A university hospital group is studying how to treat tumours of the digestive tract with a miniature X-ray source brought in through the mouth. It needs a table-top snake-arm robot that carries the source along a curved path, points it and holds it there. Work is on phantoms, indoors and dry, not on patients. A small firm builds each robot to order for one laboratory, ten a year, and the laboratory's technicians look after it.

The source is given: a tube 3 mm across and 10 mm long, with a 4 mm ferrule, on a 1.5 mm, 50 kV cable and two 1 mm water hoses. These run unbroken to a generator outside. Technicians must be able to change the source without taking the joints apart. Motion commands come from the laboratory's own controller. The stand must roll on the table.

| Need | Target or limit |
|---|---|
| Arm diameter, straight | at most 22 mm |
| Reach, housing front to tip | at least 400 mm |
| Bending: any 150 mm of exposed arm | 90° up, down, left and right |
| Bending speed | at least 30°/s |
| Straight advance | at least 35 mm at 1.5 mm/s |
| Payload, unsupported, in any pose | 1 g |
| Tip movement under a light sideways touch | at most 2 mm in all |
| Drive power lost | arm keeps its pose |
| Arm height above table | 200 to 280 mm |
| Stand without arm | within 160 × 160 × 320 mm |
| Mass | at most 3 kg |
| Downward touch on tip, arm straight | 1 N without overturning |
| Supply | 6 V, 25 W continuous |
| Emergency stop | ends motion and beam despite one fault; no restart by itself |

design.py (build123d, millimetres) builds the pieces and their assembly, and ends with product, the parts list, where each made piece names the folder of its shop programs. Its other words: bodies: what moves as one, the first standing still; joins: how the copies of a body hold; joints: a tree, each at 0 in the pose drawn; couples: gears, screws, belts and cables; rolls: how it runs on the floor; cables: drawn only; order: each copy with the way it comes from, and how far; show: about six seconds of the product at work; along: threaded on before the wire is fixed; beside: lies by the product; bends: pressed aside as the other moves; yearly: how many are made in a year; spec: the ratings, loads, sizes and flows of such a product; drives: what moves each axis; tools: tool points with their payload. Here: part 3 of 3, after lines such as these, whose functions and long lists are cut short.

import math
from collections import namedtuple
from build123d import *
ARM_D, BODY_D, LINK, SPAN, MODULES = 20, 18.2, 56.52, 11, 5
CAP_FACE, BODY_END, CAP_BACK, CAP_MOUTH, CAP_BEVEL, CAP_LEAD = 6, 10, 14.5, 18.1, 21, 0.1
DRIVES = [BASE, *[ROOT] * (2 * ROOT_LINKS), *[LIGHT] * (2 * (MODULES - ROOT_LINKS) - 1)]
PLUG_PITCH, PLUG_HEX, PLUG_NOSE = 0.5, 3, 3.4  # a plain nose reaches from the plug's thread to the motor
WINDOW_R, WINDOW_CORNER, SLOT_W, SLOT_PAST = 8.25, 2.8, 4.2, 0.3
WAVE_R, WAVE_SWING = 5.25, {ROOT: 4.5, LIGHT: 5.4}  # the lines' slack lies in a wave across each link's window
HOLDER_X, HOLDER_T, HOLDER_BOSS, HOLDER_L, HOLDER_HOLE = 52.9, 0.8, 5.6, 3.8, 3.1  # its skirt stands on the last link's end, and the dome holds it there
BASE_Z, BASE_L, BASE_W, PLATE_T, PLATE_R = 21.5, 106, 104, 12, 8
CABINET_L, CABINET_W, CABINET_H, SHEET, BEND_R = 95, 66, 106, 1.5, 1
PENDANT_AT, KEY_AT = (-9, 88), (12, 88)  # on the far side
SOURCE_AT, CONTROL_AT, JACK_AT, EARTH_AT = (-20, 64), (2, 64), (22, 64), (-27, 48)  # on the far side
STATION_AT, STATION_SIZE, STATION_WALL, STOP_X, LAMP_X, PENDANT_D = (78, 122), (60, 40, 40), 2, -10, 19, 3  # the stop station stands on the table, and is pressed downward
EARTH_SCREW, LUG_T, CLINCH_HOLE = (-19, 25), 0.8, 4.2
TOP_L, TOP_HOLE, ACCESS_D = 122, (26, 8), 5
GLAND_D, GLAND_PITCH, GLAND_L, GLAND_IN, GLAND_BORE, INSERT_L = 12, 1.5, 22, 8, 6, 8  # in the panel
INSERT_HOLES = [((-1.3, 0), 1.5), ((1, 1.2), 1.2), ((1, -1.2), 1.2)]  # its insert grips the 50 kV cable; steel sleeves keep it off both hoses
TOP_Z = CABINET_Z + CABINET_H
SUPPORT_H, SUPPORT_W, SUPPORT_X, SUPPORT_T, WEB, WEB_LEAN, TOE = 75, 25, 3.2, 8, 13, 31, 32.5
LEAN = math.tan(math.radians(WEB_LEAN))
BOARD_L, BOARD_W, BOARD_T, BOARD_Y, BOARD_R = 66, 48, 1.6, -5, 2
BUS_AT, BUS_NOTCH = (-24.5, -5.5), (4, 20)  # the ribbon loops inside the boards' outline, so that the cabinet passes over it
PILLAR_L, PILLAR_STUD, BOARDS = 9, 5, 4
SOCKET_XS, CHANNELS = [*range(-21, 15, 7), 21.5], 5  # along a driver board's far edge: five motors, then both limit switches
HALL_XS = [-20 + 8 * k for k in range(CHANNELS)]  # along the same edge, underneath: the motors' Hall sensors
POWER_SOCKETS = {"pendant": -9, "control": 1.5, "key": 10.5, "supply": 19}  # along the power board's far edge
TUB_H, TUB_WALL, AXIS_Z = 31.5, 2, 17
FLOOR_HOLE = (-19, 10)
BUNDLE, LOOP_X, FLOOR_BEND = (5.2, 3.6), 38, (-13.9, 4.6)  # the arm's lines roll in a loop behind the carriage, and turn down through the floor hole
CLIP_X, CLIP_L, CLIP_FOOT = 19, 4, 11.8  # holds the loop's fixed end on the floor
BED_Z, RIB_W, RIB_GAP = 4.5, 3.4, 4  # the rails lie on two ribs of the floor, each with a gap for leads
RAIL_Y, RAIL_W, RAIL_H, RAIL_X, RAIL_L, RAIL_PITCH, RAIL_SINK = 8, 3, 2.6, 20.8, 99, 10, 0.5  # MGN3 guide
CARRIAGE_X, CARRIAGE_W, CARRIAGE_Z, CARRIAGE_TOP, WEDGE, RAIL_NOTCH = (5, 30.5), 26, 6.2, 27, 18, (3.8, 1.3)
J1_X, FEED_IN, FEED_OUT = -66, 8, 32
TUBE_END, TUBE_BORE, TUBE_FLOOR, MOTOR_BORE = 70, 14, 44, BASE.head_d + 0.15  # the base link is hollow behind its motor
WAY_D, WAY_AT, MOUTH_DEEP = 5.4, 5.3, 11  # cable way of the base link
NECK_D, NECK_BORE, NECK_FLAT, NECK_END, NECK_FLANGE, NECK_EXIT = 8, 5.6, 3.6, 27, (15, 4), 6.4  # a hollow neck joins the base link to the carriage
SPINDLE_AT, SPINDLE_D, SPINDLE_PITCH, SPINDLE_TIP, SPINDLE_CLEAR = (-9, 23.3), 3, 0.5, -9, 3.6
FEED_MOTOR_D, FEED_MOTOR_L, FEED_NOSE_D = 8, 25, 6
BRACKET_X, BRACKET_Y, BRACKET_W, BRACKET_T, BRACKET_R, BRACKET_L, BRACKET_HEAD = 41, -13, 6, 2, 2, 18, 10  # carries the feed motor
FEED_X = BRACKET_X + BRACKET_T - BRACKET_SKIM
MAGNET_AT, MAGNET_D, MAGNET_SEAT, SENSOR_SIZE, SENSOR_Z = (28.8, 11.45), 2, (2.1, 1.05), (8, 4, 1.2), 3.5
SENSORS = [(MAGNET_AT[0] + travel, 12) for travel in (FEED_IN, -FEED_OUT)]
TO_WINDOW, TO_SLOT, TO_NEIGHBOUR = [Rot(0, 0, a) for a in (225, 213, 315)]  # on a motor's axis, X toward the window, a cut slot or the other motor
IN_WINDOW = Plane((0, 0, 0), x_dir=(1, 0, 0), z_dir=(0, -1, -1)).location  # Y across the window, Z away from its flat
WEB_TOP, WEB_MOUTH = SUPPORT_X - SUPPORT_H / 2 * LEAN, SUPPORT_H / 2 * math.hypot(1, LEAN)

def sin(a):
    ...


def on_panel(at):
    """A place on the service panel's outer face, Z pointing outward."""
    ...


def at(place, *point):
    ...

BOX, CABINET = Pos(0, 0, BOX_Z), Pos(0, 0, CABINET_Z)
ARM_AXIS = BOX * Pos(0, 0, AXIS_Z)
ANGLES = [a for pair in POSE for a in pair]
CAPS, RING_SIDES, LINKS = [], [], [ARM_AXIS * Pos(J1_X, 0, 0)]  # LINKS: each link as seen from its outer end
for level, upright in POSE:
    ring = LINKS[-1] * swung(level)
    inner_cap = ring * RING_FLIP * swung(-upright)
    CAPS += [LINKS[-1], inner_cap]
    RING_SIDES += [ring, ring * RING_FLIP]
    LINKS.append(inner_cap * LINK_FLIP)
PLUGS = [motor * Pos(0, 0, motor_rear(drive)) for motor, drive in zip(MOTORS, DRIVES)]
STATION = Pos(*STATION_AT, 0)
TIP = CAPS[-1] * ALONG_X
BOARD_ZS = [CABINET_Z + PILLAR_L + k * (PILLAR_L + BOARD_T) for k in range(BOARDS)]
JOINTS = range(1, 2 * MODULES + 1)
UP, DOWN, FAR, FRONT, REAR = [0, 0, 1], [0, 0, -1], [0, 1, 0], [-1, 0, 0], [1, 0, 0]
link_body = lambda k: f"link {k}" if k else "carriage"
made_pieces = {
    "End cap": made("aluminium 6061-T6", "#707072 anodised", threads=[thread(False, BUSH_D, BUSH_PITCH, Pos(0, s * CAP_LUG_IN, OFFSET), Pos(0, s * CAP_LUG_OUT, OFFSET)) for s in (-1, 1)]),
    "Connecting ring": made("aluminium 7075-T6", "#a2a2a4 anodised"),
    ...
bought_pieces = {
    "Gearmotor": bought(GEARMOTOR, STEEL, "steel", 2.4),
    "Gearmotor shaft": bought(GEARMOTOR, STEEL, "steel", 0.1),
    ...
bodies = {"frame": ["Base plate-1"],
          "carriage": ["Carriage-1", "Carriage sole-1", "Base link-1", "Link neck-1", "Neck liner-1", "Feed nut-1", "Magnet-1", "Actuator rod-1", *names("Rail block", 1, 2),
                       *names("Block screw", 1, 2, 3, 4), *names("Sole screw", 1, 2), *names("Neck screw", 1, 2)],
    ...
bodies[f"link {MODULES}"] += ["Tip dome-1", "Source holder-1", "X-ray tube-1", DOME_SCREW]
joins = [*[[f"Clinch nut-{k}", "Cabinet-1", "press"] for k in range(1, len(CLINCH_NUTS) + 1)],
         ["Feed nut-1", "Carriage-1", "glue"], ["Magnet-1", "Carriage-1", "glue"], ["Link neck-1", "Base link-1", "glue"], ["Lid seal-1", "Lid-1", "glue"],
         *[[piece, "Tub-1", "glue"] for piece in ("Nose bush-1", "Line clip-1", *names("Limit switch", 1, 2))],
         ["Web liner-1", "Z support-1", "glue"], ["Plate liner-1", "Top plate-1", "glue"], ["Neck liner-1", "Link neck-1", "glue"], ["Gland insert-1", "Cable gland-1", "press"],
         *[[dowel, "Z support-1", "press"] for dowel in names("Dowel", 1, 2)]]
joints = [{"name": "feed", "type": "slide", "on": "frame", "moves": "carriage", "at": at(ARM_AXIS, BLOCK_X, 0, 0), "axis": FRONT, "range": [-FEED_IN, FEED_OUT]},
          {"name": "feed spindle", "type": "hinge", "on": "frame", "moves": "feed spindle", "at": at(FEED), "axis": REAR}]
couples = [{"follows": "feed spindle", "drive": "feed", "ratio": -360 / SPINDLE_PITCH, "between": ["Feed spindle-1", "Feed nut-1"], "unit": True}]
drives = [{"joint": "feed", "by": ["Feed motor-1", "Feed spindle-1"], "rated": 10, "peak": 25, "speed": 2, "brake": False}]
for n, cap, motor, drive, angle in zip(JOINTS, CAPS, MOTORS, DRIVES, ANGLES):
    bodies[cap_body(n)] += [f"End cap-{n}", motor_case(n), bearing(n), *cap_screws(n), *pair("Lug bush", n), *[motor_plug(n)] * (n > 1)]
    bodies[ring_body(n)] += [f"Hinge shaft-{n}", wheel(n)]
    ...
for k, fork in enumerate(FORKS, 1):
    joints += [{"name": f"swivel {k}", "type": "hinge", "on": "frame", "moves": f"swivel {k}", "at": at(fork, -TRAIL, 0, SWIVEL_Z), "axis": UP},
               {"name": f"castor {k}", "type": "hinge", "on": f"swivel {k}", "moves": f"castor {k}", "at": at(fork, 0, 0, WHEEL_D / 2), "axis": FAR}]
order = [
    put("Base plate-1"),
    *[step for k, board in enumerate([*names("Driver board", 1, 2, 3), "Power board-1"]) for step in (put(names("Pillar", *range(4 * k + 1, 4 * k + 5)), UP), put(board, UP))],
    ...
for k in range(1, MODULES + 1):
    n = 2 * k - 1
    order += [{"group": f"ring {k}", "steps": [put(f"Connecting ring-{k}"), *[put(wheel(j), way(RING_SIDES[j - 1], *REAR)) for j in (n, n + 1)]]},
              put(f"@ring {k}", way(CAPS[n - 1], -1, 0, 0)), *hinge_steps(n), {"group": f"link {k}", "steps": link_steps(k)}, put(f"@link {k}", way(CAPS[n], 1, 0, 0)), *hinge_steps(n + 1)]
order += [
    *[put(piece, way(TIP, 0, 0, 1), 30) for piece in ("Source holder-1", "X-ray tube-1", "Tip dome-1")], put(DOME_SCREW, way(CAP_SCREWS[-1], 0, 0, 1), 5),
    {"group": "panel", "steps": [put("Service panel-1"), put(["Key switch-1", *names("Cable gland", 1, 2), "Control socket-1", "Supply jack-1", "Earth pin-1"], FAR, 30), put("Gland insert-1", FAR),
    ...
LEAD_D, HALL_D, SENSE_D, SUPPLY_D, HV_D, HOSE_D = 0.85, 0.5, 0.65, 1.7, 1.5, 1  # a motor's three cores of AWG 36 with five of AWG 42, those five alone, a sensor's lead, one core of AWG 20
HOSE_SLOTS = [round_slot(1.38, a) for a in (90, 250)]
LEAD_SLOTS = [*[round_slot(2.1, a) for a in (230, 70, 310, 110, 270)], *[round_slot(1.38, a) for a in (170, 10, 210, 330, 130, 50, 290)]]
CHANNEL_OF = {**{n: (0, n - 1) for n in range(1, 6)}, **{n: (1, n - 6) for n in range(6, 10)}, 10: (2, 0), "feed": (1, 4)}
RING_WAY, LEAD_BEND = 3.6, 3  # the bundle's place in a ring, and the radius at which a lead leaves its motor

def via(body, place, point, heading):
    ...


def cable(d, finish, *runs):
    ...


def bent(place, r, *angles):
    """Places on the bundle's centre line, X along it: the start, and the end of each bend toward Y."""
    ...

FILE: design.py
def wave(k):
    """Through link k toward the base: from the middle of its window to one side, the other, the first again, and back."""
    drive = DRIVES[2 * k - 1]
    half, full = [math.degrees(math.acos(1 - swing / 2 / WAVE_R)) for swing in (WAVE_SWING[drive], 2 * WAVE_SWING[drive])]
    start = Pos((LINK + PLUG_NOSE) / 2 - 2 * WAVE_R * (sin(half) + sin(full)), 0, drive.flat + WINDOW_CORNER)
    return [(link_body(k), place) for place in bent(LINKS[k] * IN_WINDOW * start, WAVE_R, half, -half, -full, full, full, -full, -half, half)]


def through_box():
    """Base link, neck, loop, floor and floor hole."""
    loop_r, (hole_x, hole_r) = (AXIS_Z - TUB_WALL - BUNDLE[1] / 2) / 2, FLOOR_BEND
    on_axis = lambda x: ARM_AXIS * Pos(x, 0, 0) * Rot(90, 0, 0)
    loop = bent(on_axis(LOOP_X), loop_r, -90, -90)
    floor = [loop[-1] * Pos(LOOP_X - x, 0, 0) for x in (CLIP_X + CLIP_L / 2, hole_x)]
    moving = [*[LINKS[0] * IN_WINDOW * Pos(x, 0, WAY_AT) for x in (BODY_END, TUBE_FLOOR)], on_axis(J1_X + TUBE_END - NECK_FLANGE[1]), on_axis(CARRIAGE_X[1])]
    return [*[("carriage", place) for place in moving], *[("frame", place) for place in (*loop[1:], floor[0], *bent(floor[1], hole_r, *[(90 + WEB_LEAN) / 2] * 2))]]


DOWN_SUPPORT = [("frame", place * Rot(90, 0, 0) * Rot(180, 0, 0)) for place in (
    BOX * Pos(WEB_TOP + (SUPPORT_H - 2) * LEAN, 0, 2 - SUPPORT_H) * Rot(0, 90 - WEB_LEAN, 0), *[Pos(TOP_HOLE[0], 0, TOP_Z + z) * Rot(0, 90, 0) for z in (PLATE_T - 4, -2)])]
STAGES = [through_box() + DOWN_SUPPORT, *[[*wave(k), (f"ring {k}", RING_SIDES[2 * k - 2] * IN_WINDOW * Pos(-SPAN / 2, 0, RING_WAY))] for k in range(1, MODULES + 1)]]


def follow(stations, slot):
    return [via(body, place, (0, *slot), REAR) for body, place in stations]


def to_cabinet(k, first, slot):
    """With the bundle, from that place in link k on."""
    return follow([station for stage in STAGES[k::-1] for station in stage][first:], slot)


def motor_lead(n):
    """Out of the motor's rear edge and through the slot in the web; J1's leaves straight into the hollow of the base link."""
    k, drive, slot = n // 2, DRIVES[n - 1], LEAD_SLOTS[n - 1]
    if n == 1:
        return [via("carriage", PLUGS[0], (0, -1, 0), UP), *to_cabinet(0, 2, slot)]
    out = PLUGS[n - 1] * TO_WINDOW * Pos(drive.motor_d / 2, 0, -0.8)
    turn = 1 if n % 2 else -1
    return [via(link_body(k), out, (0, 0, 0), REAR), via(link_body(k), out, (LEAD_BEND + 1, 0, turn * LEAD_BEND), [0, 0, turn]), *to_cabinet(k, 9 if n % 2 else 4, slot)]


def source_line(d, finish, slot, hole):
    """The cable or a hose, from the tube's ferrule to the gland in the panel."""
    holder = [via(link_body(MODULES), LINKS[-1] * IN_WINDOW, (LINK - HOLDER_X - x, 0.75 * slot[0], 0.75 * slot[1]), REAR) for x in (HOLDER_T, 0)]
    gland = [via("frame", CABINET * on_panel(SOURCE_AT), (*hole, depth), UP) for depth in (-GLAND_IN - 8, GLAND_L)]
    return cable(d, finish, holder, to_cabinet(MODULES, 2, slot), [via("frame", CABINET, (0, slot[1], 82), [-2, 0, -1]), *gland])


def floor_lead(y, row, *start):
    """Forward along the foot of a wall, in under the rail, and down the web behind the bundle."""
    side, z, x = math.copysign(1, y), TUB_WALL + 0.5, FLOOR_HOLE[0] - 0.9 * row
    slot = (-1.9 - 0.55 * row, side * (1.75 - 0.8 * row))
    in_web = DOWN_SUPPORT[0][1] * Pos(12 - 2 * WEB_MOUTH, 0, 0)
    return [*start, via("frame", BOX, (x + 4, y, z), FRONT), via("frame", BOX, (x, side * (RAIL_Y + RIB_W / 2), z + 0.5), [0, -side, 0]),
            via("frame", BOX, (x, side * FLOOR_HOLE[1] / 2, z + 0.8), [0, -side, 0]), via("frame", BOX, (x - 1, slot[1], 0), DOWN), *follow([("frame", in_web), *DOWN_SUPPORT], slot)]


def from_feed_motor(row):
    x, wall = FEED_X + FEED_MOTOR_L - 6 - 2 * row, BRACKET_Y - BRACKET_W / 2 - 0.7
    return floor_lead(-14 - 0.9 * row, row, via("frame", BOX, (x, SPINDLE_AT[0], SPINDLE_AT[1] - FEED_MOTOR_D / 2), DOWN),
                      *[via("frame", BOX, (BRACKET_X + ahead, wall, 5 + row), FRONT) for ahead in (4, -1)], via("frame", BOX, (BRACKET_X - 10, wall + 1.4 - 0.9 * row, TUB_WALL + 0.5), FRONT))


def from_limit_switch(k):
    (x, y), lane = SENSORS[k], 15.8 - 0.9 * k
    return floor_lead(lane, 1 - k, via("frame", BOX, (x, y + SENSOR_SIZE[1] / 2, SENSOR_Z + 0.5), [-1, 1, 0]), via("frame", BOX, (x - 6, lane, TUB_WALL + 0.5), FRONT))


def to_driver(lane, board, x, under=False):
    """Across the cabinet, down behind the boards and into the socket at x."""
    z, edge = BOARD_ZS[board] + (-1 if under else BOARD_T + 1), BOARD_Y + BOARD_W / 2
    row, column = divmod(lane, 5)
    u, v = 27.6 + LEAD_D * column, 24 + LEAD_D * row
    return [via("frame", CABINET, (u - 2, v - 14, v + 56), [0, 1, -1]), via("frame", CABINET, (u, v, 58), DOWN), via("frame", Pos(), (u, v, z + 3), DOWN),
            via("frame", Pos(), (u - 3, v, z), FRONT), via("frame", Pos(), (x + 3, v, z), FRONT), via("frame", Pos(), (x, edge, z), [0, -1, 0])]


def hall_branch(board, channel):
    """A lead's jacket ends at its phase plug; the five sensor cores go on round the board's edge to their own."""
    x, under, z, edge = SOCKET_XS[channel], HALL_XS[channel], BOARD_ZS[board] + BOARD_T / 2, BOARD_Y + BOARD_W / 2
    rise = BOARD_T / 2 + 1
    return cable(HALL_D, "#b9b9bc rubber", [via("frame", Pos(), (x, edge, z + rise), FAR), via("frame", Pos(), ((x + under) / 2, edge + rise, z), DOWN),
                                            via("frame", Pos(), (under, edge, z - rise), [0, -1, 0])])


def to_power_board(x, bend):
    """Down behind the panel and round into a socket."""
    z, edge = BOARD_ZS[-1] + BOARD_T + 2.5, BOARD_Y + BOARD_W / 2
    return [via("frame", Pos(), (x, edge + bend + 0.5, z + bend), DOWN), via("frame", Pos(), (x, edge, z), [0, -1, 0])]


def panel_lead(spot, depth, socket, d, aside=0):
    x, z, edge, bend = POWER_SOCKETS[socket] + aside, BOARD_ZS[-1] + BOARD_T + 2.5, BOARD_Y + BOARD_W / 2, 3 * d
    behind = via("frame", CABINET, (spot[0] + aside / 2, CABINET_W / 2 - depth, spot[1]), [0, -1, 0])
    turned_down = via("frame", CABINET, (spot[0] + aside / 2, CABINET_W / 2 - depth - bend, spot[1] - bend), DOWN)
    return cable(d, "black rubber", [behind, turned_down, via("frame", Pos(), (x, edge + 0.5, z + 2 * bend), FAR)], to_power_board(x, bend))


def pendant_cable():
    """Six cores: both contacts of the stop button, and the lamp."""
    gland, bend, grip = CABINET * on_panel(PENDANT_AT), 3 * PENDANT_D, (STOP_X, -STATION_SIZE[1] / 2, STATION_SIZE[2] / 2)
    return cable(PENDANT_D, "black rubber", [via("frame", STATION, (grip[0], -7, grip[2]), [0, -1, 0]), via("frame", STATION, (grip[0], grip[1] - 11, grip[2]), [0, -1, 0]),
                                             via("frame", Pos(), (30, 75, 65), [-1, 0, 2]), via("frame", gland, (0, 0, GLAND_L + 1), DOWN), via("frame", gland, (0, 0, -GLAND_IN), DOWN),
                                             via("frame", gland, (0, bend, -GLAND_IN - bend), FAR)], to_power_board(POWER_SOCKETS["pendant"], bend))


def bus_ribbon(k):
    x, y, z, rise = BUS_AT[0], BOARD_Y + BUS_AT[1], BOARD_ZS[k] + BOARD_T + 2.5, PILLAR_L + BOARD_T
    return cable(1, "grey rubber", [via("frame", Pos(), (x, y, z + rise), FRONT), via("frame", Pos(), (x - 7, y, z + rise / 2), DOWN), via("frame", Pos(), (x, y, z), REAR)])


phases = lambda load: (CHANNEL_OF[load][0], SOCKET_XS[CHANNEL_OF[load][1]])
halls = lambda load: (CHANNEL_OF[load][0], HALL_XS[CHANNEL_OF[load][1]], True)
cables = [
    *[cable(LEAD_D, "#b9b9bc rubber", motor_lead(n), to_driver(n - 1, *phases(n))) for n in JOINTS],
    *[hall_branch(*CHANNEL_OF[n]) for n in JOINTS],
    *[cable(LEAD_D, "black rubber", from_feed_motor(row), to_driver(len(JOINTS) + row, *socket("feed"))) for row, socket in enumerate((phases, halls))],
    *[cable(SENSE_D, "black rubber", from_limit_switch(k), to_driver(len(JOINTS) + 2 + k, CHANNEL_OF["feed"][0], SOCKET_XS[CHANNELS + k])) for k in range(len(SENSORS))],
    source_line(HV_D, "#d8d8da rubber", (0, 0), INSERT_HOLES[0][0]),
    *[source_line(HOSE_D, "#c4ccd4 rubber", slot, INSERT_HOLES[k + 1][0]) for k, slot in enumerate(HOSE_SLOTS)],
    pendant_cable(), panel_lead(KEY_AT, 20, "key", 1.2), panel_lead(CONTROL_AT, 14, "control", 1.5), *[panel_lead(JACK_AT, 13, "supply", SUPPLY_D, aside) for aside in (-2, 2)],
    cable(1.5, "#9ac42c rubber", [via("frame", CABINET * on_panel(EARTH_AT), (0, 0, -10), DOWN), via("frame", CABINET, (EARTH_AT[0] - 5, 22.5, EARTH_AT[1] - 3), DOWN),
                                  via("frame", CABINET, (EARTH_AT[0] - 5, EARTH_SCREW[1], 7), DOWN), via("frame", CABINET, (EARTH_SCREW[0] - 7, EARTH_SCREW[1], LUG_T), REAR)]),
    *[bus_ribbon(k) for k in range(BOARDS - 1)],
]

product = {
    "name": "Snake-arm X-ray positioning robot",
    "yearly": 10,
    "pieces": {**{name: {"folder": name.lower().replace(" ", "_"), **piece} for name, piece in made_pieces.items()}, **bought_pieces},
    "bodies": bodies, "joins": joins, "joints": joints, "couples": couples, "drives": drives, "order": order, "cables": cables,
    "bends": [["Lid seal-1", "Actuator rod-1"]],
    "beside": ["Stop station-1", "Stop button-1", "Radiation lamp-1"],
    "tools": [{"on": "Tip dome-1", "at": at(TIP, 0, 0, LINK), "payload_kg": 0.001}],
    "rolls": {"along": REAR, "wheels": [[f"castor {k}", f"Castor wheel-{k}"] for k in range(1, 5)]},
    "show": [
        {"move": {"feed": -FEED_IN, **{f"J{n}": -a for n, a in zip(JOINTS, ANGLES)}}, "seconds": 1},
        {"move": {"feed": 12, "J7": 5, "J8": 20, "J9": -5, "J10": -25}, "seconds": 1.2},
        {"move": {"feed": FEED_OUT, "J1": 20, "J2": 10, "J3": 10, "J4": -25, "J5": -20, "J6": 30, "J7": -50, "J8": -20, "J9": -15, "J10": 25}, "seconds": 1.6},
        {"move": {"J9": 20, "J10": 70}, "seconds": 1.3},
        {"move": {"feed": 0, **{f"J{n}": 0 for n in JOINTS}}, "seconds": 1.4},
    ],
    "spec": {"grams": 2400, "volts": 6, "watts": 25},
}
